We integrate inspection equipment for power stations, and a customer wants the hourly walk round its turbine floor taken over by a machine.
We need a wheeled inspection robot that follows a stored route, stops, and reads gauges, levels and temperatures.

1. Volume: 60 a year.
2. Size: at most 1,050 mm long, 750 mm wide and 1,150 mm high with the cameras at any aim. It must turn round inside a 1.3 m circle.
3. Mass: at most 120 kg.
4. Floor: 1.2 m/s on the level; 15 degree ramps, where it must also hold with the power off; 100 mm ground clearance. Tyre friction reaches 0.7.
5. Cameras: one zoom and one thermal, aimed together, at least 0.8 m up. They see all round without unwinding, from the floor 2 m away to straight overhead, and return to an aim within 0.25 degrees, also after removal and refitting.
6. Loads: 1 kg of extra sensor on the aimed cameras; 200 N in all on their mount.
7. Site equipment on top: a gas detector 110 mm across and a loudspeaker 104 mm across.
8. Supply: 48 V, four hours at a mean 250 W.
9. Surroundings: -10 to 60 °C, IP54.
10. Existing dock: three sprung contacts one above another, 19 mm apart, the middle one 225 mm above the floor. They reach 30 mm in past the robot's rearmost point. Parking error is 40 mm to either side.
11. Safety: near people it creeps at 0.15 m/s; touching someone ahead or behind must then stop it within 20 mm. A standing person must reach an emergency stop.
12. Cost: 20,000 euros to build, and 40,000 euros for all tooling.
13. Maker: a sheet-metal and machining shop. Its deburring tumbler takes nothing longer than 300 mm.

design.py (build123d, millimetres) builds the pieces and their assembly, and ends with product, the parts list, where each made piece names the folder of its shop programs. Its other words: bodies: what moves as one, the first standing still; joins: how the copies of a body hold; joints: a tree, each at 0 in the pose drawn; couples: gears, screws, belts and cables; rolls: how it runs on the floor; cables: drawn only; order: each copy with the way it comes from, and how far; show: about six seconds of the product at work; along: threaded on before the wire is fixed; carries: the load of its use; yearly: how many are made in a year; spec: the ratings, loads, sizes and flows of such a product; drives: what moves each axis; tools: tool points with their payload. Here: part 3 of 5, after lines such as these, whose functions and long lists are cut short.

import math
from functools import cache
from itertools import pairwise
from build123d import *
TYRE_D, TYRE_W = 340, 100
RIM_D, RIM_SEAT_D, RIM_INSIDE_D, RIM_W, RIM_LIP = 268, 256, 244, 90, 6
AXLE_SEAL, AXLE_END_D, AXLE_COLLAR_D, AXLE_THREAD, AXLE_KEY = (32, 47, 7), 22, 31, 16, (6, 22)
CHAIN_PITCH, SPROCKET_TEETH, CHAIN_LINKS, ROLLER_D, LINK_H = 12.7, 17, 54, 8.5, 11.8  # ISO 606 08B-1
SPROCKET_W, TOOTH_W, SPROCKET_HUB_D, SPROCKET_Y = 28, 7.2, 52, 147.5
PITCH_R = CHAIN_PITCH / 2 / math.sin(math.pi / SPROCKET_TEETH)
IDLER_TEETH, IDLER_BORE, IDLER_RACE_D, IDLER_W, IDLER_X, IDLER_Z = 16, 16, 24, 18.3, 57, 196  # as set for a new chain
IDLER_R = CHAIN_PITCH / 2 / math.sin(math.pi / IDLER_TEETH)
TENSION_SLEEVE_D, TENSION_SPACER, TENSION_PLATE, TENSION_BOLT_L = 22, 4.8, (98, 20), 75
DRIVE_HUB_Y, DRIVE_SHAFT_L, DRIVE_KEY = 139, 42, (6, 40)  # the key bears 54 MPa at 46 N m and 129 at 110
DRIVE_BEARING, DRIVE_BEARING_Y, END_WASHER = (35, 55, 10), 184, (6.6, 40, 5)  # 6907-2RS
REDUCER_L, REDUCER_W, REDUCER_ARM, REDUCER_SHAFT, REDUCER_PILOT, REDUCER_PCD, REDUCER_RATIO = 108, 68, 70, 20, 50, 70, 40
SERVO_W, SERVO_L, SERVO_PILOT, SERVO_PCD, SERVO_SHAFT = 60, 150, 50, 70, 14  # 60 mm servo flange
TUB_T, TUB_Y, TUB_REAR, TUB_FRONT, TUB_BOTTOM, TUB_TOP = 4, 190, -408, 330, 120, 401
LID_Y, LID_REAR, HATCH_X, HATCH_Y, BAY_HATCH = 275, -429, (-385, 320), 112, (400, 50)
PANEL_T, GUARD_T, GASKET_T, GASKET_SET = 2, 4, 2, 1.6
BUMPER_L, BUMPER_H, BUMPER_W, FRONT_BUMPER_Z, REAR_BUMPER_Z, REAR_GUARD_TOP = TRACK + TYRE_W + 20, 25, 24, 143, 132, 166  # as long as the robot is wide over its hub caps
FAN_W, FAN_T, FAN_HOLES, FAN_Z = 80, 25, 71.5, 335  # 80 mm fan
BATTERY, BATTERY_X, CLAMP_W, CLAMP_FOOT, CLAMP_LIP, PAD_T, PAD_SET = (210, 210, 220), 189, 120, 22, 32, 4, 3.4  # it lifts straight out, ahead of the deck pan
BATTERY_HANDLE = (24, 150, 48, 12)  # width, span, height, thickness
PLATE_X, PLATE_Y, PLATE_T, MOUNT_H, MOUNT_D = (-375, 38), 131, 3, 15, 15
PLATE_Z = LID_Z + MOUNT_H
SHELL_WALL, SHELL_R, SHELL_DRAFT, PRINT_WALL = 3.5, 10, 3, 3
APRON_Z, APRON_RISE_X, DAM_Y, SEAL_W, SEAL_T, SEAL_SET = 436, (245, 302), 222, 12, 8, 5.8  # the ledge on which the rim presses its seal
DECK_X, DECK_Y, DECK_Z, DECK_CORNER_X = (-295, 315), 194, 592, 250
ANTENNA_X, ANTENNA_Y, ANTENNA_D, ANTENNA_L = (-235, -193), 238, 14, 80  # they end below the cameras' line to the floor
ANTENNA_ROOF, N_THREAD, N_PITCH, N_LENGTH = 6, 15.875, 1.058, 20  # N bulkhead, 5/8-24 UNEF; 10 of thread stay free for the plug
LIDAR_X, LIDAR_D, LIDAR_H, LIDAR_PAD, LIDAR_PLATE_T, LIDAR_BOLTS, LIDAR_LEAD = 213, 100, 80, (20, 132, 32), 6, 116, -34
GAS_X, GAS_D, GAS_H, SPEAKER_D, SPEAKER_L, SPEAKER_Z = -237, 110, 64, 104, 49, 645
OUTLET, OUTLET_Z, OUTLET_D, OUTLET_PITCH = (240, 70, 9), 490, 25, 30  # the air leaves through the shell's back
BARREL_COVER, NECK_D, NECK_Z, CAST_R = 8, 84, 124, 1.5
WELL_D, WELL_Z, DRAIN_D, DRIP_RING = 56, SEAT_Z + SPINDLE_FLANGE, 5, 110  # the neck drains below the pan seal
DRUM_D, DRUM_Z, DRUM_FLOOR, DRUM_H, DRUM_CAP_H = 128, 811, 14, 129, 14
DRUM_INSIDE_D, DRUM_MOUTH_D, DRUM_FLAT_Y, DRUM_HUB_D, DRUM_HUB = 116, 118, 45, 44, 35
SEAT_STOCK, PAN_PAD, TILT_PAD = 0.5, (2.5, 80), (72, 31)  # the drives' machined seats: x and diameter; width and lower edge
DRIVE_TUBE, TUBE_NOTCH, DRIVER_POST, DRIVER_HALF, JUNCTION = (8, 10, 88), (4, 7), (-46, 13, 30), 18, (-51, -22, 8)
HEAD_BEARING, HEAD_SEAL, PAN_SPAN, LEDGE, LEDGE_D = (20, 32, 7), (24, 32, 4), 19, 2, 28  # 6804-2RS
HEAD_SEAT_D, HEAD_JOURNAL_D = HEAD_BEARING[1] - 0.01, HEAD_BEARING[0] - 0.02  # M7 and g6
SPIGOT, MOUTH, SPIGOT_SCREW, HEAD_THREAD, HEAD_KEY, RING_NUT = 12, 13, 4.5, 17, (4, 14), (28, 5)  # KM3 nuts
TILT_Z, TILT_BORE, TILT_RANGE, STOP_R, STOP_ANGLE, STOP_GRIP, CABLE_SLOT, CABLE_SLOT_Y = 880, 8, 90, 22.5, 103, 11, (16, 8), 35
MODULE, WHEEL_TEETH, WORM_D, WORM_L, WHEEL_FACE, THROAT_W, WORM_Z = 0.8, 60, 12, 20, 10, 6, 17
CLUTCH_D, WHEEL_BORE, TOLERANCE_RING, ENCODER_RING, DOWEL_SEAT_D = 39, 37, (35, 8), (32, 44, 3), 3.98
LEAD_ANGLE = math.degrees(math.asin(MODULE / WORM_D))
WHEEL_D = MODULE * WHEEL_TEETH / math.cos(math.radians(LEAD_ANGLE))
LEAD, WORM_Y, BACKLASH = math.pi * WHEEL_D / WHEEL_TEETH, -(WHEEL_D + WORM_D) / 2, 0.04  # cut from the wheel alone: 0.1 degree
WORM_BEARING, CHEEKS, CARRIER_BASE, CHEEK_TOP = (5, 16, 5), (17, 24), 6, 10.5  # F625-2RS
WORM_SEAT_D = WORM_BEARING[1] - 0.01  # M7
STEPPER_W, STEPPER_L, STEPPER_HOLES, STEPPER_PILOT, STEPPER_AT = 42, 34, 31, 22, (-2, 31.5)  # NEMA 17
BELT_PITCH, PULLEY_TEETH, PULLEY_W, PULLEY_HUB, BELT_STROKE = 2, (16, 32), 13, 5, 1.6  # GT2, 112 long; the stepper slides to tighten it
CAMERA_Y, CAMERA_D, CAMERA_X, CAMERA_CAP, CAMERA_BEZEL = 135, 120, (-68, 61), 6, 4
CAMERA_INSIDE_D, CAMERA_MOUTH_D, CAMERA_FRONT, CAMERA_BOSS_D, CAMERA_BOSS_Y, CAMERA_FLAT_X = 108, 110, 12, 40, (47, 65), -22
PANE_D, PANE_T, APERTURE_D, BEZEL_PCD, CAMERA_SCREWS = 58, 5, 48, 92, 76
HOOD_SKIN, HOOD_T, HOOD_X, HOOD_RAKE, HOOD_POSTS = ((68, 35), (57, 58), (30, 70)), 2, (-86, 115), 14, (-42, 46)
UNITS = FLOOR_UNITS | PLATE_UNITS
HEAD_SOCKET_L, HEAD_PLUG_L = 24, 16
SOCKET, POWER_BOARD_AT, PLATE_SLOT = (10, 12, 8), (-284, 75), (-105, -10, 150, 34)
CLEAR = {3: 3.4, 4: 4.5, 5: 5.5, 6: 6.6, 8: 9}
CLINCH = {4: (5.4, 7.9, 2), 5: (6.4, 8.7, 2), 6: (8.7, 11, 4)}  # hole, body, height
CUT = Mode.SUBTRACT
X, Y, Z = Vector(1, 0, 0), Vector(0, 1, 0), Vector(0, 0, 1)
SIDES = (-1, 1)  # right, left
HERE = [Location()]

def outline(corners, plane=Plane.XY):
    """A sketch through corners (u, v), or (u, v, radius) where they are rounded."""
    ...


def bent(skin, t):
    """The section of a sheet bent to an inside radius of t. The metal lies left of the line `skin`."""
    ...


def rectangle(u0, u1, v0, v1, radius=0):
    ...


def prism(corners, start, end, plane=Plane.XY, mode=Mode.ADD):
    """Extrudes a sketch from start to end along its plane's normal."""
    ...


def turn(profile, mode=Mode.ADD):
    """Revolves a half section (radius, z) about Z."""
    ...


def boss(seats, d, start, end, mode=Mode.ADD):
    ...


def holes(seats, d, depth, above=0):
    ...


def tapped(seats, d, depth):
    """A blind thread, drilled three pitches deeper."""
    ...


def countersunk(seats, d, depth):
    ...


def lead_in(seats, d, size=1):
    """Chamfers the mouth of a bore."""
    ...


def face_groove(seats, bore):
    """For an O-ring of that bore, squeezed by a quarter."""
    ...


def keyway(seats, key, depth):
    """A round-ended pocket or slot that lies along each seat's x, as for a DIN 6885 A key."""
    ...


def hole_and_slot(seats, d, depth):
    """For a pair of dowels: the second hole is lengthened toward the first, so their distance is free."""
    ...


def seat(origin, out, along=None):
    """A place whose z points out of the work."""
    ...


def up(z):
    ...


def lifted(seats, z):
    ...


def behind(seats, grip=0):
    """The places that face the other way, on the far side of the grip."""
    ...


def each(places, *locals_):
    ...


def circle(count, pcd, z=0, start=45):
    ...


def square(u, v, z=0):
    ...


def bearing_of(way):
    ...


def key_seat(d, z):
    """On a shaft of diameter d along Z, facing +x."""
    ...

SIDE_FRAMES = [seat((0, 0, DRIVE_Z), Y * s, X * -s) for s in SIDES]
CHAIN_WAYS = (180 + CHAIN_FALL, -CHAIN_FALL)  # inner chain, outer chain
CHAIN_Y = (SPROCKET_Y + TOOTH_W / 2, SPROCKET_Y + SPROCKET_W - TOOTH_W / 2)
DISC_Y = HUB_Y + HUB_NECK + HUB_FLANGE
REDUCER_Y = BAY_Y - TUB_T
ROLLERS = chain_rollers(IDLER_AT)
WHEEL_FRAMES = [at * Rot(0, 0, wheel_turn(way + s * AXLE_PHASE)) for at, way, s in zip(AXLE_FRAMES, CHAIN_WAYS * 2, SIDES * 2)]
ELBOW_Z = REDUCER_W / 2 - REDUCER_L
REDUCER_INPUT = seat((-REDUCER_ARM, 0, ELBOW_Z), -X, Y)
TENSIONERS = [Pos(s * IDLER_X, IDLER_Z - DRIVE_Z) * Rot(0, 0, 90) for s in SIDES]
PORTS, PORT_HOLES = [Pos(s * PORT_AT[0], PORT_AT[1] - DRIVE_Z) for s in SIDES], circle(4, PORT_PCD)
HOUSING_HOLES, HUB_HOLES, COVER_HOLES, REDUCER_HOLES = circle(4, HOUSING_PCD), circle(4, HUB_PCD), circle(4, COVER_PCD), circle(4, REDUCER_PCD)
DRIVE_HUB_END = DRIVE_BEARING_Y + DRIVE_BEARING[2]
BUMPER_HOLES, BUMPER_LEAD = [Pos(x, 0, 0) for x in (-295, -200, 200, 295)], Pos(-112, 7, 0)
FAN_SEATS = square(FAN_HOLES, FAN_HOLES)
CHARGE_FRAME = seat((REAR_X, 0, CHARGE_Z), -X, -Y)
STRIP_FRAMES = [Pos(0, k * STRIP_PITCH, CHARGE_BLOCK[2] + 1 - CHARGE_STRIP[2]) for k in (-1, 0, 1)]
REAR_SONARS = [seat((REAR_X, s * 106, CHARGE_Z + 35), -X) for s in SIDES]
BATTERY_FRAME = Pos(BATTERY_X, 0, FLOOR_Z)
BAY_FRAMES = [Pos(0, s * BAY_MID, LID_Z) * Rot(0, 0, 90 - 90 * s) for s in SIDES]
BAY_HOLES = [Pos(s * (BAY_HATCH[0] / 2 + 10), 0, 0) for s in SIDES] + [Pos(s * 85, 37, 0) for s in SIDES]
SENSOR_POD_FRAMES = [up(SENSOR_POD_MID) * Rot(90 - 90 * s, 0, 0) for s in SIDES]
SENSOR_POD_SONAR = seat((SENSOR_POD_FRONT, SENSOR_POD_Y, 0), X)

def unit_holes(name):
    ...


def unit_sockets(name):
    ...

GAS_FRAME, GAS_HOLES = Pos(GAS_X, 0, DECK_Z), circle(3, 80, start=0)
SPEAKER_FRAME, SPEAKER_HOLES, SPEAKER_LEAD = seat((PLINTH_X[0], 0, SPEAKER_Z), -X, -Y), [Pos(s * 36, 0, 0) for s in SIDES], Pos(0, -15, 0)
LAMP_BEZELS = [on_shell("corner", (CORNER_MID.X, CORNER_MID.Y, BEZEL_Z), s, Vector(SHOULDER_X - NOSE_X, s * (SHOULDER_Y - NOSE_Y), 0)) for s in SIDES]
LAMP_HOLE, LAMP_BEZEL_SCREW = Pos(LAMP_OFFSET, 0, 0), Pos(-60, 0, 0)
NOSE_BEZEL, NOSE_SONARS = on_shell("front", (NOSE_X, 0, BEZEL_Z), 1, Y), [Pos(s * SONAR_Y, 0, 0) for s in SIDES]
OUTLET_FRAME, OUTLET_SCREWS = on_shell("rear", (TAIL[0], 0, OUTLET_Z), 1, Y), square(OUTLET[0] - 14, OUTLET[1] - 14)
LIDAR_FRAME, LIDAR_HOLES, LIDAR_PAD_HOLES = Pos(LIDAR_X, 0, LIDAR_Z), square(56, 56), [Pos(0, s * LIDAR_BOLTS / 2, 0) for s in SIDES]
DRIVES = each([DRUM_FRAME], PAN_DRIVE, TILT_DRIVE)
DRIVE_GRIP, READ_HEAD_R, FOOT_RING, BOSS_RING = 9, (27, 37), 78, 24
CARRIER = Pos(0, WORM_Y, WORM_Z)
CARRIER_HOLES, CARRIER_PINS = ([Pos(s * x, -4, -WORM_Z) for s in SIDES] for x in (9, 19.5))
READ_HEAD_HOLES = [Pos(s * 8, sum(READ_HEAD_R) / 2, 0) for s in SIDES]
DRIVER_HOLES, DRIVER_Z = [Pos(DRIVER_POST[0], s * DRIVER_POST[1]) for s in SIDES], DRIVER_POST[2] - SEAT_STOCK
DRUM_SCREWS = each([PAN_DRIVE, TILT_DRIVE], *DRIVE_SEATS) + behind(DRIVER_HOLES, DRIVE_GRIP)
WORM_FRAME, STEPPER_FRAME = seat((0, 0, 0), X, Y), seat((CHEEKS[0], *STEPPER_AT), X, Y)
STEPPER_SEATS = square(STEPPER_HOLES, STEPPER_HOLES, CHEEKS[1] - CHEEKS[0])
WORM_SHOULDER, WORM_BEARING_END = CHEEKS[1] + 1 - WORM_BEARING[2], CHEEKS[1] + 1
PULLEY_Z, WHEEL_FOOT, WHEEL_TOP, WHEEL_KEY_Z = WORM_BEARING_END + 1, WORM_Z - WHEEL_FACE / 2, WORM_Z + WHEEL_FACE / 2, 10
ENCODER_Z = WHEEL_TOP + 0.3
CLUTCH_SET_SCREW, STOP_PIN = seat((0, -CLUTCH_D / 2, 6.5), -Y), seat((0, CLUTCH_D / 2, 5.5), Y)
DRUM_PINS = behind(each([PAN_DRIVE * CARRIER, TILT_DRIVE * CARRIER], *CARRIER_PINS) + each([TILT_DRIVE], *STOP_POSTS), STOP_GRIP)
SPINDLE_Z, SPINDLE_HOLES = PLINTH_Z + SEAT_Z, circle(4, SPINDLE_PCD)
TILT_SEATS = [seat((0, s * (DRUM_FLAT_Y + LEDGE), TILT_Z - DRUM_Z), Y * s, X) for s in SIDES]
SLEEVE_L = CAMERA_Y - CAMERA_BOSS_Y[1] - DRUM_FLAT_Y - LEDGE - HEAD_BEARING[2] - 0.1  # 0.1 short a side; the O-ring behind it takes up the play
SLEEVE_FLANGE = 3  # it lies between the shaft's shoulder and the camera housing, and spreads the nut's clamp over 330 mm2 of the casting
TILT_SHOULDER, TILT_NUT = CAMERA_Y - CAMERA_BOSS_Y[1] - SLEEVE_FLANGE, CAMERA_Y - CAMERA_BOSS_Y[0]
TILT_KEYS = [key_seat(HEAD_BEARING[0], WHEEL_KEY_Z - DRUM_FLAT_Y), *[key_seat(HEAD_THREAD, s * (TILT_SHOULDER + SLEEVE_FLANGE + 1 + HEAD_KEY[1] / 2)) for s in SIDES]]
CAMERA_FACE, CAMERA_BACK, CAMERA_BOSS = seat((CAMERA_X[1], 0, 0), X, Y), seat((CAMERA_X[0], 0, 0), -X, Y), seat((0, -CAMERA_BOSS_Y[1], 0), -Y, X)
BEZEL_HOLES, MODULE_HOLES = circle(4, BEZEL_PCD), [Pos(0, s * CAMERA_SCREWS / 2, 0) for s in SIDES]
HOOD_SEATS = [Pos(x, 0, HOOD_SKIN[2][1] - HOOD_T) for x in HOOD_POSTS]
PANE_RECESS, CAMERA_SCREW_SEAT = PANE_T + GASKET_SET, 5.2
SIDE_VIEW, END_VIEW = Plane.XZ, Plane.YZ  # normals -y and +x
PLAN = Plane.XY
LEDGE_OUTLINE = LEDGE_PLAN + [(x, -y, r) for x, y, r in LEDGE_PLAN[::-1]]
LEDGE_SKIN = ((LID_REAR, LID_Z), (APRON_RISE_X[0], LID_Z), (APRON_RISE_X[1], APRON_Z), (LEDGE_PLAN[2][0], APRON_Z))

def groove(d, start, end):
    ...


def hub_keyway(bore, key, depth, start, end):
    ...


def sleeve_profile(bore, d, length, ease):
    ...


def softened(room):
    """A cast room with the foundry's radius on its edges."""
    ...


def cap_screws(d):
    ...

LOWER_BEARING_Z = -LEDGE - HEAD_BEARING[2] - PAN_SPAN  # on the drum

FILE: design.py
@cache
def make_drive_tube():  # turns the slip ring's rotor, and sheathes its leads through the spindle
    bore, outside, length = DRIVE_TUBE
    with BuildPart() as part:
        turn(rectangle(bore / 2, outside / 2, 0, length))
        keyway([key_seat(outside, length)], (TUBE_NOTCH[0], 2 * TUBE_NOTCH[1]), outside + 1)
    return part.part


@cache
def make_tube_driver():  # stands on the drum's floor; its two lugs lie in the tube's notches
    bore, outside, _ = DRIVE_TUBE
    half = [(JUNCTION[0], DRIVER_HALF, 3), (JUNCTION[1], DRIVER_HALF, 3), (9, 9, 3)]
    hole, lug = outside / 2 + 0.2, TUBE_NOTCH[0] / 2 - 0.2
    side = [(hole, -hole), (hole, -lug), (bore / 2, -lug), (bore / 2, lug), (hole, lug), (hole, hole)]
    with BuildPart() as part:
        prism(half + [(x, -y, r) for x, y, r in half[::-1]], 0, PANEL_T)
        prism(side + [(-x, -y) for x, y in side], 0, PANEL_T, mode=CUT)
        holes(DRIVER_HOLES, CLEAR[4], 0, PANEL_T)
    return part.part


SPACER_PROFILE = sleeve_profile(LEDGE_D, HEAD_BEARING[1] - 0.1, PAN_SPAN - HEAD_BEARING[2], 0.3)
INNER_SPACER_PROFILE = sleeve_profile(HEAD_BEARING[0] + 0.1, 23.5, PAN_SPAN - HEAD_BEARING[2], 0.3)


@cache
def make_inner_spacer():  # takes the ring nut's clamp, so that the balls do not
    with BuildPart() as part:
        turn(sum(INNER_SPACER_PROFILE, []))
    return part.part


@cache
def make_bearing_spacer():
    with BuildPart() as part:
        turn(sum(SPACER_PROFILE, []))
    return part.part


DRUM_GROOVE = (33.3, LOWER_BEARING_Z - 1.3, LOWER_BEARING_Z)  # JV 32 x 1.2: it has no lugs to meet the spindle's seal track
TILT_MOUTHS, TILT_LEAD_IN = lifted(TILT_SEATS, DRUM_D / 2 - DRUM_FLAT_Y - LEDGE), 2.5  # deep enough to run all round on the curved wall
DRUM_SKIN = [(0, -DRUM_HUB), (DRUM_HUB_D / 2, -DRUM_HUB), (DRUM_HUB_D / 2, -DRUM_FLOOR, 1), (DRUM_D / 2, -DRUM_FLOOR, 5), (DRUM_D / 2, DRUM_H), (0, DRUM_H)]


@cache
def drum_room():
    """The cast room: round, with a thick flat wall on each side for the tilt bearings, and stock on the seats of both drives."""
    room = Solid.make_cylinder(DRUM_INSIDE_D / 2, DRUM_H + 40, PLAN.offset(-SEAT_STOCK))
    room = softened(room.cut(*[Solid.make_box(200, 40, DRUM_H - MOUTH - 1, Plane((-100, y, -1))) for y in (DRUM_FLAT_Y, SEAT_STOCK - DRUM_FLAT_Y - 40)]))
    return room.cut(Solid.make_cylinder(PAN_PAD[1] / 2, 2 * SEAT_STOCK, Plane((PAN_PAD[0], 0, -SEAT_STOCK)))).solid()


PAN_PAD_R = PAN_PAD[0] + PAN_PAD[1] / 2 + 0.5


@cache
def make_drum():
    with BuildPart() as part:
        turn(DRUM_SKIN)
        add(drum_room(), mode=CUT)
        holes(HERE, 2 * PAN_PAD_R, 0, 1)
        prism(rectangle(-TILT_PAD[0] / 2, TILT_PAD[0] / 2, -DRUM_FLAT_Y, 0, 10), TILT_PAD[1], DRUM_H, mode=CUT)
        face_groove(behind([up(-DRUM_FLOOR)]), DRIP_RING)  # drips fall outside the neck
        holes([up(DRUM_H)], DRUM_MOUTH_D, MOUTH)
        for seats, reach in (([up(-LEDGE) * Rot(180, 0, 0)], DRUM_HUB), (TILT_SEATS, 20)):  # bearing seats
            holes(seats, HEAD_SEAT_D, 0, reach)
            holes(seats, LEDGE_D, LEDGE)
        lead_in([up(DRUM_H)], DRUM_MOUTH_D)
        lead_in(behind([up(-DRUM_HUB)]), HEAD_SEAT_D, 0.5)
        lead_in(TILT_MOUTHS, HEAD_SEAT_D, TILT_LEAD_IN)
        boss(HERE, *DRUM_GROOVE, CUT)
        holes(DRUM_SCREWS, CLEAR[4], DRIVE_GRIP)
        holes(DRUM_SCREWS, 8, 0, 10)
        holes(DRUM_PINS, DOWEL_SEAT_D, STOP_GRIP + SEAT_STOCK)
        holes(DRUM_PINS, 6, 0, 10)  # spot faces
        holes(each([up(DRUM_H)], *cap_screws(DRUM_D)), CLEAR[3], 6)
    return part.part


WORM_END = PULLEY_Z + PULLEY_W
WORM_GROOVES = [(4, s * (WORM_BEARING_END - 0.05), s * (WORM_BEARING_END + 0.7)) for s in SIDES]  # DIN 6799 4, one for the thrust each way, without end play
WORM_ROOT_D = WORM_D - 2.5 * MODULE


def worm_profile():
    journal, neck, tip, half = WORM_BEARING[0] / 2, 4, WORM_D / 2 + MODULE, WORM_L / 2
    return [(journal - 0.3, -WORM_BEARING_END - 2.5), (journal, -WORM_BEARING_END - 2.2), (journal, -WORM_SHOULDER), (neck, -WORM_SHOULDER), (neck, -half), (tip - 2, -half), (tip, 1.5 - half),
            (tip, half - 1.5), (tip - 2, half), (neck, half), (neck, WORM_SHOULDER), (journal, WORM_SHOULDER), (journal, WORM_END - 0.3), (journal - 0.3, WORM_END)]


def worm_gap(r):
    """Half the width of the worm's groove at that radius: 20 degree flanks."""
    return LEAD / 4 + (r - WORM_D / 2) * math.tan(math.radians(20))


@cache
def make_worm():  # single start, right hand
    root, out = WORM_ROOT_D / 2, WORM_D / 2 + MODULE + 0.2
    section = outline([(root, -worm_gap(root)), (out, -worm_gap(out)), (out, worm_gap(out)), (root, worm_gap(root))], Plane.XZ)
    one_turn = Solid.sweep(section, Edge.make_helix(LEAD, LEAD, WORM_D / 2), is_frenet=True)
    with BuildPart() as part:
        turn([(0, worm_profile()[0][1]), *worm_profile(), (0, WORM_END)])
        for d, start, end in WORM_GROOVES:
            groove(d, start, end)
        for k in range(-5, 5):
            add(one_turn.moved(up((k - 0.5) * LEAD)), mode=CUT)
    return part.part


def throat(z):
    """How far the teeth rise round the worm at that height."""
    r = (WORM_D + MODULE) / 2
    return r - math.sqrt(r**2 - (z - WORM_Z) ** 2)


def wheel_tip(z):
    return WHEEL_D / 2 + MODULE + throat(z) / 2


def wheel_teeth(z):
    """The wheel's involute outline at that height; a gap faces the worm in the middle of the face."""
    pressure = math.atan(math.tan(math.radians(20)) / math.cos(math.radians(LEAD_ANGLE)))
    base, root, tip = WHEEL_D / 2 * math.cos(pressure), WHEEL_D / 2 - 1.25 * MODULE + throat(z), wheel_tip(z)
    twist, step = (z - WORM_Z) * math.tan(math.radians(LEAD_ANGLE)) / (WHEEL_D / 2), 2 * math.pi / WHEEL_TEETH
    half, radii = step / 4 + (2 * throat(z) * math.tan(pressure) - BACKLASH) / WHEEL_D, (root, (root + tip) / 2, tip)

    def flank(k, side, r):
        roll = math.acos(base / r)
        angle = twist + (k + 0.5) * step + side * (half + math.tan(pressure) - pressure - math.tan(roll) + roll)
        return Vector(r * math.cos(angle), r * math.sin(angle), z)

    edges = []
    for k in range(WHEEL_TEETH):
        edges += [Edge.make_three_point_arc(*(flank(k, -1, r) for r in radii)), Edge.make_line(flank(k, -1, tip), flank(k, 1, tip)),
                  Edge.make_three_point_arc(*(flank(k, 1, r) for r in radii[::-1])), Edge.make_line(flank(k, 1, root), flank(k + 1, -1, root))]
    return Wire(edges)


THROAT_Z, WHEEL_BODY_D = (WORM_Z - THROAT_W / 2, WORM_Z, WORM_Z + THROAT_W / 2), 44
WHEEL_INSIDE = [(WHEEL_BORE / 2, WHEEL_TOP), (WHEEL_BORE / 2, WHEEL_FOOT + 0.5), (WHEEL_BORE / 2 + 0.5, WHEEL_FOOT)]


@cache
def make_worm_wheel():
    """From a gear maker, who throats it with a hob of the worm's size. The worm bears along a line: about 210 MPa at 3 N m, and 350 where the clutch slips.
    The mesh is packed with polyglycol gear grease."""
    with BuildPart() as part:
        add(Solid.make_loft([wheel_teeth(z) for z in THROAT_Z]))
        boss(HERE, WHEEL_BODY_D, WHEEL_FOOT, WHEEL_TOP)
        turn([(0, WHEEL_FOOT), (0, WHEEL_TOP), *WHEEL_INSIDE], CUT)
    return part.part


CLUTCH_BORE = HEAD_BEARING[0]  # H7
CLUTCH_GROOVE = (TOLERANCE_RING[0], WORM_Z - TOLERANCE_RING[1] / 2, WORM_Z + TOLERANCE_RING[1] / 2)


def clutch_profile():
    """Nose, body, the wheel's pilot and the encoder's; inside, the room for the ring nut and the bore."""
    nose, body, pilot, ring, bore, room, top = 11.7, CLUTCH_D / 2, (WHEEL_BORE - 0.04) / 2, (ENCODER_RING[0] - 0.04) / 2, CLUTCH_BORE / 2, RING_NUT[0] / 2 + 0.6, ENCODER_Z + ENCODER_RING[2]
    outside = [(nose, -LEDGE), (nose, 1), (body - 0.5, 1), (body, 1.5), (body, WHEEL_FOOT), (pilot, WHEEL_FOOT), (pilot, ENCODER_Z - 0.4), (pilot - 0.4, ENCODER_Z),
               (ring, ENCODER_Z), (ring, top - 0.3), (ring - 0.3, top)]
    return outside, [(room, top), (room, WHEEL_TOP), (bore, WHEEL_TOP), (bore, 0.4 - LEDGE), (bore + 0.4, -LEDGE)]


@cache
def make_clutch_hub():
    """Keyed to its shaft. The worm wheel slips on it at 8 N m when the head is forced; encoder and stop stay true."""
    with BuildPart() as part:
        turn(sum(clutch_profile(), []))
        groove(*CLUTCH_GROOVE)
        hub_keyway(HEAD_BEARING[0], HEAD_KEY, 1.8, -LEDGE, WHEEL_TOP)
        holes([CLUTCH_SET_SCREW], 4, 11)  # M4
        holes([STOP_PIN], DOWEL_SEAT_D, 11)
    return part.part


CARRIER_TOP, WORM_MOUTHS = STEPPER_AT[1] + STEPPER_W / 2, [seat((s * CHEEKS[1], 0, 0), X * s) for s in SIDES]
STEPPER_SLOTS = [(STEPPER_FRAME * at * Rot(0, 0, 90), width) for at, width in [(up(CHEEKS[1] - CHEEKS[0]), STEPPER_PILOT + 0.2), *[(at, CLEAR[3]) for at in STEPPER_SEATS]]]
CARRIER_OUTLINE = [(-12, -WORM_Z), (4.5, -WORM_Z), (4.5, CARRIER_BASE - WORM_Z, 6.5), (10.5, -4.5), (10.5, 5, 6.5), (STEPPER_AT[0] + STEPPER_W / 2, 13), (STEPPER_AT[0] + STEPPER_W / 2, CARRIER_TOP, 4),
                   (STEPPER_AT[0] - STEPPER_W / 2 + 2, CARRIER_TOP, 4), (STEPPER_AT[0] - STEPPER_W / 2 + 2, 13), (-12, 3, 6.5)]


@cache
def make_worm_carrier():
    """Two cheeks for the worm's bearings; the taller carries the stepper."""
    with BuildPart() as part:
        prism(CARRIER_OUTLINE, -CHEEKS[1], CHEEKS[1], END_VIEW)
        prism(rectangle(-CHEEKS[0], CHEEKS[0], -30, 30), CARRIER_BASE - WORM_Z, CARRIER_TOP, mode=CUT)
        prism(rectangle(-CHEEKS[1], 0, -30, 30), CHEEK_TOP, CARRIER_TOP, mode=CUT)
        holes([WORM_FRAME], WORM_SEAT_D, CHEEKS[1], CHEEKS[1])
        lead_in(WORM_MOUTHS, WORM_SEAT_D, 0.4)
        for at, width in STEPPER_SLOTS:
            keyway([at], (width, width + BELT_STROKE), CHEEKS[1] - CHEEKS[0])
        holes(behind(CARRIER_HOLES), 4, CARRIER_BASE)  # M4
        hole_and_slot(behind(CARRIER_PINS), 4, CARRIER_BASE)  # H7: the dowels set the centre distance
    return part.part


TILT_END = TILT_NUT + RING_NUT[1] + 1
TILT_RELIEF = (15.4, TILT_NUT - 1.5, TILT_NUT + 0.5)
TILT_SLOT = seat((0, -HEAD_BEARING[0] / 2, CABLE_SLOT_Y), -Y, Z)


def tilt_profile():
    """From the middle of the shaft to one end."""
    journal, end = HEAD_JOURNAL_D / 2, HEAD_THREAD / 2
    return [(journal, 0), (journal, TILT_SHOULDER - 0.4), (journal - 0.3, TILT_SHOULDER), (end, TILT_SHOULDER), (end, TILT_END - 0.7), (end - 0.7, TILT_END)]


@cache
def make_tilt_shaft():
    half = tilt_profile()[1:] + [(TILT_BORE / 2, TILT_END)]
    with BuildPart() as part:
        turn(half + [(r, -z) for r, z in half[::-1]])
        for s in SIDES:
            groove(TILT_RELIEF[0], s * TILT_RELIEF[1], s * TILT_RELIEF[2])
        keyway(TILT_KEYS, HEAD_KEY, 2.5)
        keyway([TILT_SLOT], CABLE_SLOT[::-1], HEAD_BEARING[0] / 2)
    return part.part


SLEEVE_FLANGE_R, SLEEVE_R = BOSS_RING / 2 + 4, HEAD_SEAL[0] / 2  # the flange presses the camera housing's O-ring

SLEEVE_PROFILE = ([(SLEEVE_FLANGE_R - 0.3, 0), (SLEEVE_FLANGE_R, 0.3), (SLEEVE_FLANGE_R, SLEEVE_FLANGE), (SLEEVE_R, SLEEVE_FLANGE), (SLEEVE_R, SLEEVE_L - 1), (SLEEVE_R - 0.4, SLEEVE_L)],
                  [(HEAD_BEARING[0] / 2 + 0.01, SLEEVE_L), (HEAD_BEARING[0] / 2 + 0.01, SLEEVE_FLANGE), (HEAD_THREAD / 2 + 0.35, SLEEVE_FLANGE),
                   (HEAD_THREAD / 2 + 0.05, SLEEVE_FLANGE - 0.3), (HEAD_THREAD / 2 + 0.05, 0)])


@cache
def make_seal_sleeve():
    with BuildPart() as part:
        turn(sum(SLEEVE_PROFILE, []))
    return part.part


@cache
def camera_room():
    """The cast room: round, with a flat on the drum's side for the shaft's nut."""
    room = Solid.make_cylinder(CAMERA_INSIDE_D / 2, CAMERA_X[1] - CAMERA_X[0] - CAMERA_FRONT + 40, Plane(origin=(CAMERA_X[0] - 40, 0, 0), z_dir=X))
    return softened(room.cut(Solid.make_box(200, 40, 200, Plane((CAMERA_FLAT_X, -CAMERA_BOSS_Y[0] - 40, -100)))))


def saddles(side):
    """The hood's seats on a housing; the right housing is drawn upside down, with its boss toward -y as on the left one."""
    return each([Rot(90 - 90 * side, 0, 0)], *HOOD_SEATS)


@cache
def camera_skin(side):
    with BuildPart() as part:
        boss([CAMERA_FACE], CAMERA_D, CAMERA_X[0] - CAMERA_X[1], 0)
        boss([CAMERA_BOSS], CAMERA_BOSS_D, -15, 0)
        with BuildSketch(*saddles(side)) as seats:
            Ellipse(7, 20)
        extrude(seats.sketch, -14)
        fillet(part.edges().filter_by(GeomType.BSPLINE), CAST_R)
    return part.part


def camera_housing(side):
    with BuildPart() as part:
        add(camera_skin(side))
        add(camera_room(), mode=CUT)
        holes([CAMERA_BACK], CAMERA_MOUTH_D, MOUTH)
        holes([CAMERA_FACE], PANE_D + 0.4, PANE_RECESS)
        holes([CAMERA_FACE], APERTURE_D, CAMERA_FRONT)
        holes([CAMERA_BOSS], HEAD_THREAD + 0.02, CAMERA_BOSS_Y[1] - CAMERA_BOSS_Y[0])
        prism(rectangle(0, HEAD_THREAD / 2 + 1.8, -HEAD_KEY[0] / 2, HEAD_KEY[0] / 2), CAMERA_BOSS_Y[0] - CAMERA_BOSS_Y[1], 0, Plane(CAMERA_BOSS), CUT)
        face_groove([CAMERA_BOSS], BOSS_RING)
        lead_in([CAMERA_BOSS], HEAD_THREAD + 0.02, 0.5)
        lead_in([CAMERA_BACK], CAMERA_MOUTH_D)
        holes(each([CAMERA_FACE], *MODULE_HOLES), CLEAR[4], CAMERA_FRONT)
        holes(each([CAMERA_FACE], *MODULE_HOLES), 8, CAMERA_SCREW_SEAT)
        tapped(each([CAMERA_FACE], *BEZEL_HOLES), 3, 7)
        tapped(saddles(side), 4, 7.5)
        holes(each([CAMERA_BACK], *cap_screws(CAMERA_D)), CLEAR[3], 6)
    return part.part


@cache
def make_camera_housing_left():
    return camera_housing(1)


@cache
def make_camera_housing_right():
    return camera_housing(-1)


BEZEL_PROFILE = [(CAMERA_D / 2, 0), (CAMERA_D / 2, CAMERA_BEZEL - 2), (CAMERA_D / 2 - 2, CAMERA_BEZEL)], [(APERTURE_D / 2 + 3, CAMERA_BEZEL), (APERTURE_D / 2, 1), (APERTURE_D / 2, 0)]


@cache
def make_camera_bezel():
    with BuildPart() as part:
        turn(sum(BEZEL_PROFILE, []))
        countersunk(lifted(BEZEL_HOLES, CAMERA_BEZEL), 3, CAMERA_BEZEL)
    return part.part


@cache
def make_window_gasket():
    with BuildPart() as part:
        with BuildSketch():
            Circle(PANE_D / 2)
            Circle(APERTURE_D / 2, mode=CUT)
        extrude(amount=GASKET_T)
    return part.part


@cache
def make_hood():
    """The sunshade: a flat top, and two facets a side, of which the lower one's front edge rakes back."""
    (y0, z0), (y1, z1), _ = HOOD_SKIN
    with BuildPart() as part:
        prism(bent(list(HOOD_SKIN) + [(-y, z) for y, z in HOOD_SKIN[::-1]], HOOD_T), *HOOD_X, END_VIEW)
        for s in SIDES:
            way = Vector(0, s * (y0 - y1), z0 - z1)
            prism([(HOOD_X[1], 3), (HOOD_X[1] - HOOD_RAKE, way.length), (HOOD_X[1], way.length)], -3, 3, Plane(origin=(0, s * y1, z1), x_dir=X, z_dir=X.cross(way)), CUT)
        holes(HOOD_SEATS, CLEAR[4], 0, HOOD_T)
    return part.part


# ================================================================ standard parts
def hexagon(across_flats, start, end, mode=Mode.ADD):
    r = across_flats / math.sqrt(3)
    prism([(r * math.cos(k * math.pi / 3), r * math.sin(k * math.pi / 3)) for k in range(6)], start, end, mode=mode)


HEADS = {  # diameter, height, key
    "ISO4762": {3: (5.5, 3, 2.5), 4: (7, 4, 3), 5: (8.5, 5, 4), 6: (10, 6, 5), 8: (13, 8, 6)},
    "ISO7380": {3: (5.7, 1.65, 2), 4: (7.6, 2.2, 2.5), 5: (9.5, 2.75, 3), 6: (10.5, 3.3, 4), 8: (14, 4.4, 5)},
    "ISO10642": {3: (6.72, 1.86, 2), 4: (8.96, 2.48, 2.5), 5: (11.2, 3.1, 3)},
    "ISO4026": {3: (3, 0, 1.5), 4: (4, 0, 2), 6: (6, 0, 3), 8: (8, 0, 4)},
    "ISO4017": {6: (10, 4, 10)},
    "TAPPING": {4.2: (8, 3.5, 2.5)},
}


@cache
def make_screw(name):
    standard, size = name.split()
    d, length = (float(n) for n in size.lstrip("M").split("x"))
    head, high, key = HEADS[standard][d]
    shank = [(0, -length), (0.4 * d, -length), (d / 2, 0.1 * d - length)]
    with BuildPart() as part:
        if standard == "ISO4762":
            turn(shank + [(d / 2, 0), (head / 2, 0), (head / 2, 0.9 * high), (0.45 * head, high), (0, high)])
        elif standard == "ISO7380":
            turn(shank + [(d / 2, 0), (head / 2, 0), (head / 2, 0.15 * high), (0.38 * head, 0.7 * high), (0.65 * key, high), (0, high)])
        elif standard == "TAPPING":
            turn([(0, -length), (0.1 * d, -length), (d / 2, 0.8 * d - length), (d / 2, 0), (head / 2, 0), (head / 2, high, 1.8), (0, high)])
        elif standard == "ISO10642":
            turn(shank + [(d / 2, -high), (head / 2, 0), (0, 0)])
        else:
            turn(shank + [(d / 2, 0), (0, 0)])
        if standard == "ISO4017":
            hexagon(key, 0, high)
        else:
            top = 0 if standard in ("ISO10642", "ISO4026") else high
            hexagon(key, top - 0.6 * key, top, CUT)
    return part.part


@cache
def make_nut(d, across_flats, height):
    with BuildPart() as part:
        hexagon(across_flats, 0, height)
        holes(HERE, d, 0, height)
    return part.part


@cache
def make_lock_nut(d):
    across_flats, metal, height = {4: (7, 3.2, 5), 8: (13, 6.8, 9.2)}[d]
    with BuildPart() as part:
        hexagon(across_flats, 0, metal)
        turn([(0, metal), (0.47 * across_flats, metal), (0.4 * across_flats, height), (0, height)])
        holes(HERE, d, 0, height)
    return part.part


@cache
def make_coach_bolt():
    with BuildPart() as part:
        turn([(0, -TENSION_BOLT_L), (3.2, -TENSION_BOLT_L), (4, 0.8 - TENSION_BOLT_L), (4, 0), (10, 0), (10, 1), (6, 4.4, 8), (0, 4.4)])
        prism(rectangle(-4.1, 4.1, -4.1, 4.1), -5, 0)
    return part.part


@cache
def make_grommet():  # the membrane that the leads pierce is left off
    with BuildPart() as part:
        turn([(5.2, 1.5), (10.5, 1.5), (10.5, 0), (8, 0), (8, -SHELL_WALL), (9, -SHELL_WALL), (7.5, -SHELL_WALL - 2.5), (5.2, -SHELL_WALL - 2.5)])
    return part.part


@cache
def make_edge_strip():
    """A U-section round the slot of the electronics plate."""
    x, y, length, width = PLATE_SLOT
    with BuildPart() as part:
        for grown, start, end, mode in ((3, -1, PLATE_T + 1, Mode.ADD), (4, 0, PLATE_T, CUT), (0, 0, PLATE_T, Mode.ADD), (-1, -1, PLATE_T + 1, CUT)):
            prism(rectangle(x - length / 2 - grown, x + length / 2 + grown, y - width / 2 - grown, y + width / 2 + grown, 10 + grown), PLATE_Z + start, PLATE_Z + end, mode=mode)
    return part.part


@cache
def make_ring(bore, outside, height):
    with BuildPart() as part:
        turn(rectangle(bore / 2, outside / 2, 0, height))
    return part.part


@cache
def make_clinch_nut(d):
    hole, body, height = CLINCH[d]
    with BuildPart() as part:
        turn([(d / 2, -0.9), (hole / 2, -0.9), (hole / 2, 0), (body / 2, 0), (body / 2, height), (d / 2, height)])
    return part.part


@cache
def make_race(size, outer, flange=0):
    """The inner or outer ring of a sealed ball bearing."""
    bore, outside, width = size
    track = (bore + 0.32 * (outside - bore)) / 2
    with BuildPart() as part:
        if outer:
            turn([(track + 0.1, 0), (outside / 2 - 0.3, 0), (outside / 2, 0.3), (outside / 2, width - 0.3), (outside / 2 - 0.3, width), (track + 0.1, width)])
        else:
            turn([(bore / 2 + 0.3, 0), (track, 0), (track, width), (bore / 2 + 0.3, width), (bore / 2, width - 0.3), (bore / 2, 0.3)])
        if flange:
            turn(rectangle(track + 0.1, flange / 2, width - 1, width))
    return part.part


@cache
def make_circlip(groove_d, bore, thickness):
    with BuildPart() as part:
        turn(rectangle(bore / 2, groove_d / 2, 0, thickness))
        prism(rectangle(0, groove_d, -0.08 * groove_d, 0.08 * groove_d), 0, thickness, mode=CUT)
    return part.part


@cache
def make_tolerance_ring():  # its waves are left off
    bore, width = TOLERANCE_RING
    with BuildPart() as part:
        turn(rectangle(bore / 2 - 0.02, WHEEL_BORE / 2 + 0.02, 0, width - 0.2))
        prism(rectangle(-bore, 0, -1, 1), 0, width, mode=CUT)
    return part.part


@cache
def make_e_clip():
    with BuildPart() as part:
        turn(rectangle(2, 4.5, 0, 0.7))
        prism(rectangle(0, 5, -1.7, 1.7), 0, 0.7, mode=CUT)
    return part.part


@cache
def make_lip_seal(size):
    """Its lip is drawn 0.2 into the shaft, and its case 0.2 over the bore."""
    shaft, outside, width = size[0] / 2, size[1] / 2 + 0.1, size[2]
    with BuildPart() as part:
        turn([(shaft + 0.6, width), (outside, width), (outside, 0.3), (outside - 1.2, 0.3), (outside - 1.2, width - 1.2), (shaft + 1.5, width - 1.2), (shaft + 1.5, 0.6), (shaft + 0.4, 0.6), (shaft - 0.2, 1.4)])
    return part.part


@cache
def make_o_ring(bore):
    with BuildPart() as part:
        Torus(bore / 2 + 1, 1)
    return part.part


@cache
def make_key(key):
    with BuildPart() as part:
        prism(rectangle(-key[1] / 2, key[1] / 2, -key[0] / 2, key[0] / 2, key[0] / 2), 0, key[0])
    return part.part


@cache
def make_pin(d, length):
    with BuildPart() as part:
        turn([(0, 0), *sleeve_profile(0, d, length, 0.4)[0], (0, length)])
    return part.part


@cache
def make_ring_nut():
    with BuildPart() as part:
        turn([(HEAD_THREAD / 2, 0), (12, 0), (RING_NUT[0] / 2, 1.2), (RING_NUT[0] / 2, RING_NUT[1]), (HEAD_THREAD / 2, RING_NUT[1])])
        with PolarLocations(RING_NUT[0] / 2, 4):
            Box(4, 4, 12, mode=CUT)
    return part.part


@cache
def make_spacer_post():
    """A hexagon standoff with a stud."""
    with BuildPart() as part:
        hexagon(5.5, 0, 8)
        boss(HERE, 3, -5, 0)
        holes([up(8)], 3, 6.5)
    return part.part


@cache
def make_rubber_mount():
    with BuildPart() as part:
        turn([(0, -8), (2, -8), (2, 0), (MOUNT_D / 2, 0), (MOUNT_D / 2, MOUNT_H), (2, MOUNT_H), (2, MOUNT_H - 7), (0, MOUNT_H - 7)])
    return part.part


@cache
def make_gland():
    with BuildPart() as part:
        turn([(0, -8), (6, -8), (6, 5.5), (8.35, 5.5), (8.35, 16), (8, 17.1), (6, 22), (0, 22)])
        hexagon(15, 0, 3.5)
        holes(HERE, 5, 8, 22)
    return part.part


# ================================================================ bought units
@cache
def make_tyre():
    bed, lip, tread, half = RIM_SEAT_D / 2 + 0.1, RIM_D / 2 + 0.2, TYRE_D / 2, TYRE_W / 2
    back = half - RIM_W
    with BuildPart() as part:
        turn([(bed, back), (lip, back), (lip + 8, -half, 6), (tread, -half, 18), (tread, half, 18), (lip + 2, half, 2), (lip, half - RIM_LIP), (bed, half - RIM_LIP)])
    return part.part


@cache
def make_shell_seal():
    """A foam strip, stuck over its whole width on lid and apron; the shell's rim comes straight down on it."""
    with BuildSketch() as strip:
        add(outline(LEDGE_OUTLINE))
        offset(amount=-SEAL_W, mode=CUT)
    with BuildPart() as part:
        prism(bent(LEDGE_SKIN, SEAL_T), -LID_Y, LID_Y, SIDE_VIEW)
        extrude(strip.sketch, DECK_Z, dir=Z, mode=Mode.INTERSECT)
    return part.part


def sprocket_ring(z, phase, pitch_r=PITCH_R, teeth=SPROCKET_TEETH):
    """One ring of teeth; a roller's seat lies at the phase angle."""
    tip, roller = pitch_r + 2.7, ROLLER_D / 2 + 0.15
    with BuildSketch() as ring:
        Circle(tip)
        with PolarLocations(pitch_r, teeth, phase):
            Circle(roller, mode=CUT)
            Polygon((-1.6, -roller + 0.3), (3.5, -roller - 1.9), (3.5, roller + 1.9), (-1.6, roller - 0.3), align=None, mode=CUT)
    extrude(ring.sketch.moved(up(z)), TOOTH_W, dir=Z)


def sprocket(bore, rings, hub):
    """hub: the diameter, start and end of each of its steps."""
    start, end = hub[0][1], hub[-1][2]
    with BuildPart() as part:
        for step in hub:
            boss(HERE, *step)
        for z, phase in rings:
            sprocket_ring(z, phase)
        holes(HERE, bore, -start, end)
        hub_keyway(bore, AXLE_KEY, 2.8, start, end)
        holes([key_seat(SPROCKET_HUB_D, SPROCKET_W / 2)], 6, (SPROCKET_HUB_D - bore) / 2)  # M6
    return part.part


@cache
def make_axle_sprocket():
    return sprocket(AXLE_END_D, [(0, 0)], [(SPROCKET_HUB_D, 0, SPROCKET_W)])


@cache
def make_drive_sprocket():
    start, shoulder, end = (y - SPROCKET_Y for y in (DRIVE_HUB_Y, DRIVE_BEARING_Y, DRIVE_HUB_END))
    hub = [(SPROCKET_HUB_D, start, SPROCKET_W), (END_WASHER[1], SPROCKET_W, shoulder), (DRIVE_BEARING[0] + 0.01, shoulder, end)]  # k6
    return sprocket(REDUCER_SHAFT, [(y - TOOTH_W / 2 - SPROCKET_Y, way + 90) for y, way in zip(CHAIN_Y, CHAIN_WAYS)], hub)


@cache
def make_idler_sprocket():
    """The toothed ring with its bearing's outer race."""
    with BuildPart() as part:
        sprocket_ring(-TOOTH_W / 2, 0, IDLER_R, IDLER_TEETH)
        boss(HERE, 40, -6, 6)
        holes(HERE, IDLER_RACE_D + 0.2, 6, 6)
    return part.part


@cache
def make_idler_race():
    with BuildPart() as part:
        turn(rectangle(IDLER_BORE / 2, IDLER_RACE_D / 2, -IDLER_W / 2, IDLER_W / 2, 0.6))
    return part.part


@cache
def make_chain():
    links = [Pos((a + b) / 2) * Rot(0, 0, bearing_of(b - a)) for a, b in pairwise(ROLLERS + ROLLERS[:1])]
    with BuildSketch() as plates:  # inner and outer plates drawn as one row
        with Locations(*links):
            SlotCenterToCenter(CHAIN_PITCH, LINK_H)
    with BuildPart() as part:
        for z in (3.9, -7.4):
            extrude(plates.sketch.moved(up(z)), 3.5, dir=Z)
        boss([Pos(p) for p in ROLLERS], ROLLER_D, -3.9, 3.9)
    return part.part


@cache
def make_reducer_case():
    half, elbow = REDUCER_W / 2, REDUCER_W - REDUCER_L
    with BuildPart() as part:
        boss(HERE, REDUCER_PILOT, 0, 3.5)
        boss(HERE, 82, -12, 0)
        boss(HERE, REDUCER_W - 2, elbow, -12)
        prism(rectangle(-half, half, -half, half, 6), -REDUCER_L, elbow)
        prism(rectangle(-SERVO_W / 2, SERVO_W / 2, -SERVO_W / 2, SERVO_W / 2, 4), half - REDUCER_ARM, 0, Plane(REDUCER_INPUT))
        holes([up(4)], 25.4, 4 - ELBOW_Z + 16)
        holes([up(-14)], 46, 22)
        holes([REDUCER_INPUT], SERVO_PILOT + 0.04, 4)
        holes([REDUCER_INPUT], 26.4, REDUCER_ARM - 8)
        holes([REDUCER_INPUT * up(-18)], 40.4, 14)
        holes(REDUCER_HOLES, 6, 11)
        holes(each([REDUCER_INPUT], *circle(4, SERVO_PCD)), 4, 12)
    return part.part


REDUCER_END = DRIVE_HUB_Y + DRIVE_SHAFT_L - REDUCER_Y
REDUCER_KEY = key_seat(REDUCER_SHAFT, REDUCER_END - DRIVE_SHAFT_L / 2)


@cache
def make_reducer_output():
    """Output shaft, planet carrier and the bevel stage's spindle."""
    shoulder, r = DRIVE_HUB_Y - REDUCER_Y, (REDUCER_SHAFT - 0.02) / 2
    with BuildPart() as part:
        turn([(0, ELBOW_Z - 15), (12.5, ELBOW_Z - 15), (12.5, -35.8), (22.5, -35.8), (22.5, -14.2), (12.5, -14.2), (12.5, shoulder), (r, shoulder), (r, REDUCER_END - 0.7), (r - 0.7, REDUCER_END), (0, REDUCER_END)])
        keyway([REDUCER_KEY], DRIVE_KEY, 3.5)
        holes([up(REDUCER_END)], 6, 16)  # DIN 332 D M6
    return part.part


@cache
def make_reducer_input():
    """The keyed coupling and bevel pinion; z = 0 is the motor's flange."""
    with BuildPart() as part:
        turn([(SERVO_SHAFT / 2, -5), (13, -5), (13, -18.1), (20, -18.1), (20, -31.9), (13, -31.9), (13, 22 - REDUCER_ARM), (8, 12.8 - REDUCER_ARM), (0, 12.8 - REDUCER_ARM), (0, -31), (SERVO_SHAFT / 2, -31)])
        hub_keyway(SERVO_SHAFT, (5,), 2.3, -31, -5)
    return part.part


SERVO_SOCKETS = [seat((0, SERVO_W / 2, z), Y, Z) for z in (-78, -132, -105)]  # motor, encoder, brake


def sockets(seats, size=SOCKET):
    """Keyed sockets that stand on a case."""
    length, width, height = size
    for at in seats:
        prism([(-length / 2, -width / 2), (length / 2, -width / 2), (length / 2, width / 2 - 2), (length / 2 - 2, width / 2), (-length / 2, width / 2)], 0, height, Plane(at))


@cache
def make_servo_case():
    half, cut = SERVO_W / 2, 11
    with BuildPart() as part:
        prism(rectangle(-half, half, -half, half, 4), -8, 0)
        prism([(a * u, b * v) for a, b, turn_ in ((1, 1, 1), (-1, 1, -1), (-1, -1, 1), (1, -1, -1)) for u, v in ((half, half - cut * 1.6), (half - cut * 1.6, half))[::turn_]], -SERVO_L, -8)
        boss(HERE, SERVO_PILOT, 0, 3)
        sockets(SERVO_SOCKETS)
        holes([up(3)], SERVO_SHAFT + 0.4, SERVO_L - 5)
        holes([up(-16)], 31, 64)
        holes(circle(4, SERVO_PCD), CLEAR[4], 8)
    return part.part


@cache
def make_servo_rotor():
    r = SERVO_SHAFT / 2
    with BuildPart() as part:
        turn([(0, 10 - SERVO_L), (r, 10 - SERVO_L), (r, -79.8), (15, -79.8), (15, -16.2), (r, -16.2), (r, 29.5), (r - 0.5, 30), (0, 30)])
        prism(rectangle(0, r + 2, -2.5, 2.5), 8, 28)  # its key
    return part.part


STEPPER_SOCKET = seat((-6, 0, -STEPPER_L), -Z, X)


@cache
def make_stepper_case():
    with BuildPart() as part:
        with BuildSketch():
            Rectangle(STEPPER_W, STEPPER_W)
            chamfer(vertices(), 4)
        extrude(amount=-STEPPER_L)
        boss(HERE, STEPPER_PILOT, 0, 2)
        sockets([STEPPER_SOCKET])
        holes([up(2)], 5.2, 26)
        holes([up(-3)], 24.4, 16)
        holes(square(STEPPER_HOLES, STEPPER_HOLES), 3, 4.5)
    return part.part


@cache
def make_stepper_rotor():
    end = WORM_END - CHEEKS[0]
    with BuildPart() as part:
        turn([(0, -23), (2.5, -23), (2.5, -18.8), (12, -18.8), (12, -3.2), (2.5, -3.2), (2.5, end), (0, end)])
    return part.part


def pulley_r(teeth):
    return teeth * BELT_PITCH / 2 / math.pi - 0.25


PULLEY_SET_SCREW = key_seat(13, PULLEY_HUB / 2)


@cache
def make_pulley(teeth):  # teeth left off
    r = pulley_r(teeth)
    with BuildPart() as part:
        turn([(2.5, 0), (4.1, 0), (4.1, 0.4), (6.5, 0.4), (6.5, PULLEY_HUB), (r + 1.6, PULLEY_HUB), (r + 1.6, PULLEY_HUB + 0.8), (r, PULLEY_HUB + 0.8),
              (r, PULLEY_W - 0.8), (r + 1.6, PULLEY_W - 0.8), (r + 1.6, PULLEY_W), (2.5, PULLEY_W)])
        holes([PULLEY_SET_SCREW], 3, 5)
    return part.part


@cache
def make_belt():
    """In the worm's frame, round both pulleys."""
    small, large = (pulley_r(teeth) for teeth in PULLEY_TEETH)
    motor = Vector(*STEPPER_AT)
    way, lean = math.atan2(motor.Y, motor.X), math.acos((large - small) / motor.length)

    def loop(more):
        def at(centre, r, angle):
            return centre + Vector(math.cos(angle), math.sin(angle)) * (r + more)

        wheel, pinion = [at(Vector(), large, way + a) for a in (lean, math.pi, -lean)], [at(motor, small, way + a) for a in (-lean, 0, lean)]
        return Wire([Edge.make_three_point_arc(*wheel), Edge.make_line(wheel[2], pinion[0]), Edge.make_three_point_arc(*pinion), Edge.make_line(pinion[2], wheel[0])])

    with BuildPart() as part:
        extrude(Face(loop(0.9), [loop(0)]), 6, dir=Z)
    return part.part


@cache
def make_read_head():
    """Reads the edge of the magnet ring, in a drive's frame."""
    inner, outer = READ_HEAD_R
    with BuildPart() as part:
        prism(rectangle(-12.5, 12.5, inner, outer, 1), 0, WHEEL_TOP + 4)
        prism(rectangle(-5, 5, 22.5, inner), WHEEL_TOP + 0.5, WHEEL_TOP + 4)
        holes(behind(READ_HEAD_HOLES), 4, 9)
    return part.part


SLIP_RING_L = 34


@cache
def make_slip_ring_stator():
    """z = 0 lies against the ceiling of the barrel."""
    with BuildPart() as part:
        turn([(4.1, 0), (24, 0), (24, -4), (11, -4), (11, -SLIP_RING_L), (0, -SLIP_RING_L), (0, 3 - SLIP_RING_L), (4.1, 3 - SLIP_RING_L)])
        holes([up(-7)], 14.4, 20)
        holes(SPINDLE_HOLES, CLEAR[4], 4)
    return part.part


@cache
def make_slip_ring_rotor():
    with BuildPart() as part:
        boss(HERE, DRIVE_TUBE[0] - 0.1, 3.1 - SLIP_RING_L, 8)
        boss(HERE, 14, -26.95, -7.05)
    return part.part


JUNCTION_SOCKETS, JUNCTION_TERMINALS = [Pos(x, s * 13, JUNCTION[2]) for s in SIDES for x in (-26, -32, -38)], Pos(-33, 0, JUNCTION[2])


@cache
def make_drum_junction():
    """The slip ring's bare leads end in its spring terminals; its six plugs are small enough for the tilt shaft's bore."""
    with BuildPart() as part:
        prism(rectangle(*JUNCTION[:2], -DRIVER_HALF, DRIVER_HALF, 3), 0, JUNCTION[2])
        prism(rectangle(-8, 8, -8, 8), 0, 4, Plane(JUNCTION_TERMINALS))
        sockets(JUNCTION_SOCKETS, (4, 6, 4))
        holes(DRIVER_HOLES, CLEAR[4], 0, JUNCTION[2])
    return part.part


@cache
def make_head_socket():
    """z = 0 lies under the pedestal's flange."""
    with BuildPart() as part:
        boss(HERE, 22, -20, HEAD_SOCKET_L)
        hexagon(27, -4, 0)
    return part.part


@cache
def make_head_plug():
    """z = 0 lies on the socket's mouth."""
    with BuildPart() as part:
        turn([(0, 0), (11, 0), (11, -7), (13, -7), (13, HEAD_PLUG_L, 2), (0, HEAD_PLUG_L)])
    return part.part


CAMERA_SOCKET = seat((-30, 0, 0), -X, Y)


@cache
def make_camera_module(lens):
    """x = 0 lies on the tilt axis."""
    front = CAMERA_X[1] - CAMERA_FRONT
    with BuildPart() as part:
        prism(rectangle(-15, 15, -45, 45, 6), front - 10, front, END_VIEW)
        prism(rectangle(-25, 25, -28, 28, 4), -30, front - 10, END_VIEW)
        boss([seat((front, 0, 0), X)], lens, 0, 5)
        sockets([CAMERA_SOCKET])
        holes(each([CAMERA_FACE * up(-CAMERA_FRONT)], *MODULE_HOLES), 4, 10)
    return part.part


@cache
def make_unit(name):
    length, width, height = UNITS[name][:3]
    with BuildPart() as part:
        prism(rectangle(-length / 2, length / 2, -width / 2, width / 2, 3), 0, height)
        if width >= 70 and ("Converter" in name or name in ("Computer", "Servo drive")):
            for y in range(14, width // 2 - 4, 7):  # cooling fins
                for s in SIDES:
                    prism(rectangle(-length / 2, length / 2, s * y, s * (y + 4)), height - 8, height, mode=CUT)
        sockets(unit_sockets(name))
        holes(behind(unit_holes(name)), 4, 9)
    return part.part


BATTERY_SOCKETS = [Pos(-55, y, BATTERY[2]) for y in (-16, 0)]  # power, RS485


@cache
def make_battery():
    with BuildPart() as part:
        prism(rectangle(-BATTERY[0] / 2, BATTERY[0] / 2, -BATTERY[1] / 2, BATTERY[1] / 2, 6), 0, BATTERY[2])
        sockets(BATTERY_SOCKETS)
        width, span, height, thick = BATTERY_HANDLE
        foot, top = BATTERY[2], BATTERY[2] + height
        prism(bent(((span / 2, foot), (span / 2, top), (-span / 2, top), (-span / 2, foot)), thick), -width / 2, width / 2, END_VIEW)
    return part.part


@cache
def make_fan():
    half = FAN_W / 2
    with BuildPart() as part:
        prism(rectangle(-half, half, -half, half, 4), 0, FAN_T)
        holes(HERE, FAN_W - 4, 0, FAN_T)
        boss(HERE, 32, 2, FAN_T)  # blades and filter mat are left off
        with Locations(*circle(3, 0, FAN_T - 1.5)):
            Box(FAN_W - 2, 3, 3)
        for r in (22, 30):  # the finger guard
            turn(rectangle(r, r + 2, FAN_T - 2, FAN_T))
        holes(FAN_SEATS, CLEAR[4], 0, FAN_T)
    return part.part


@cache
def make_outlet_filter():  # its mat is left off
    length, width, height = OUTLET
    with BuildPart() as part:
        prism(rectangle(-length / 2, length / 2, -width / 2, width / 2, 5), 0, height)
        prism(rectangle(14 - length / 2, length / 2 - 14, 5 - width / 2, width / 2 - 5), 0, height - 3, mode=CUT)
        with GridLocations(length / 2 - 12, 6, 2, 10):
            Box(length / 2 - 18, 3.5, 2 * height, mode=CUT)
        holes(behind(OUTLET_SCREWS), 4, height - 1)
    return part.part


@cache
def make_safety_edge():
    half = BUMPER_H / 2
    with BuildPart() as part:
        prism([(-half, 0), (half, 0), (half, BUMPER_W, 10), (-half, BUMPER_W, 10)], -BUMPER_L / 2, BUMPER_L / 2, END_VIEW)
        holes(behind(BUMPER_HOLES), 5, 11)
    return part.part


@cache
def make_panel_unit(d, length, face_d, face_h):
    """A sensor or lamp with a threaded barrel; z = 0 lies on the panel."""
    with BuildPart() as part:
        turn([(0, -length), (d / 2, -length), (d / 2, 0), (face_d / 2, 0), (face_d / 2, face_h, 1.2), (face_d / 2 - 4, face_h), (face_d / 2 - 4.5, face_h - 0.8), (0, face_h - 0.8)])
    return part.part


@cache
def make_stop_button():
    with BuildPart() as part:
        turn([(0, -45), (10, -45), (10, -16), (11, -16), (11, 0), (15, 0), (15, 9), (9, 9), (9, 15), (20, 15), (20, 24, 7), (0, 26)])
    return part.part


ISOLATOR_SOCKETS = [seat((0, y, -45), -Z, X) for y in (-12, 12)]


@cache
def make_isolator():
    with BuildPart() as part:
        prism(rectangle(-25, 25, -25, 25, 5), -45, 0)
        boss(HERE, 22, 0, 12)
        prism(rectangle(-3.5, 3.5, -10, 10, 2), 12, 24)
        sockets(ISOLATOR_SOCKETS)
    return part.part


@cache
def make_antenna():
    with BuildPart() as part:
        turn([(0, -N_LENGTH), (N_THREAD / 2, -N_LENGTH), (N_THREAD / 2, 0), (9.5, 0), (9.5, 3), (8, 4), (8, 22), (ANTENNA_D / 2, 24), (ANTENNA_D / 2, ANTENNA_L, 4), (0, ANTENNA_L)])
    return part.part


LIDAR_SOCKET = behind([Pos(LIDAR_LEAD, 0, 0)])


@cache
def make_lidar():
    r = LIDAR_D / 2
    with BuildPart() as part:
        turn([(0, 0), (r, 0), (r, 20), (r - 1.5, 21), (r - 1.5, 61), (r, 62), (r, LIDAR_H, 4), (0, LIDAR_H)])
        holes(behind(LIDAR_HOLES), 4, 8)
        sockets(LIDAR_SOCKET)
    return part.part


@cache
def make_gas_detector():
    r = GAS_D / 2
    with BuildPart() as part:
        turn([(0, 0), (r, 0), (r, GAS_H - 16), (r - 2, GAS_H - 16), (r - 2, GAS_H - 12), (r, GAS_H - 12), (r, GAS_H, 5), (0, GAS_H)])
        holes(behind(GAS_HOLES), 4, 9)
    return part.part


@cache
def make_speaker():
    r = SPEAKER_D / 2
    with BuildPart() as part:
        turn([(0, 0), (r - 6, 0), (r - 2, 8), (r - 2, SPEAKER_L - 14), (r, SPEAKER_L - 14), (r, SPEAKER_L, 3), (r - 8, SPEAKER_L), (r - 9, SPEAKER_L - 3), (0, SPEAKER_L - 3)])
        with Locations(*circle(16, SPEAKER_D - 5, SPEAKER_L / 2 - 3, 0)):  # ribs
            Box(4, 4, SPEAKER_L - 22)
        holes(behind(SPEAKER_HOLES), 4, 9)
    return part.part


# ================================================================ where each copy stands
def both(table):
    return table[-1] + table[1]


def key_places(seats, depth):
    return lifted(seats, -depth)


TURNED = Rot(0, 0, 180)
CLAMPS = each([BATTERY_FRAME], TURNED, Location())
BAY_SEATS = lifted(each(BAY_FRAMES, *BAY_HOLES), GASKET_SET + PANEL_T)
TENSION_FRAMES = each(SIDE_FRAMES, *TENSIONERS)
PORT_FRAMES = lifted(each(SIDE_FRAMES, *PORTS), TUB_Y)
DISC_FRAMES = lifted(WHEEL_FRAMES, DISC_Y)
STRIPS = each([CHARGE_FRAME], *STRIP_FRAMES)
SONARS = each(SENSOR_POD_FRAMES, SENSOR_POD_SONAR) + lifted(each([NOSE_BEZEL], *NOSE_SONARS), PRINT_WALL) + REAR_SONARS
SONAR_GRIPS = [PRINT_WALL] * 2 + [PRINT_WALL + SHELL_WALL] * 2 + [PANEL_T] * 2
LAMPS = lifted(each(LAMP_BEZELS, LAMP_HOLE), PRINT_WALL)
CARRIERS = each(DRIVES, CARRIER)
WORMS, STEPPERS = each(CARRIERS, WORM_FRAME), each(CARRIERS, STEPPER_FRAME)
WORM_BEARINGS = each(WORMS, up(WORM_SHOULDER), Rot(180, 0, 0) * up(WORM_SHOULDER))
WORM_PULLEYS, STEPPER_PULLEYS = lifted(WORMS, PULLEY_Z), lifted(STEPPERS, PULLEY_Z - CHEEKS[0])
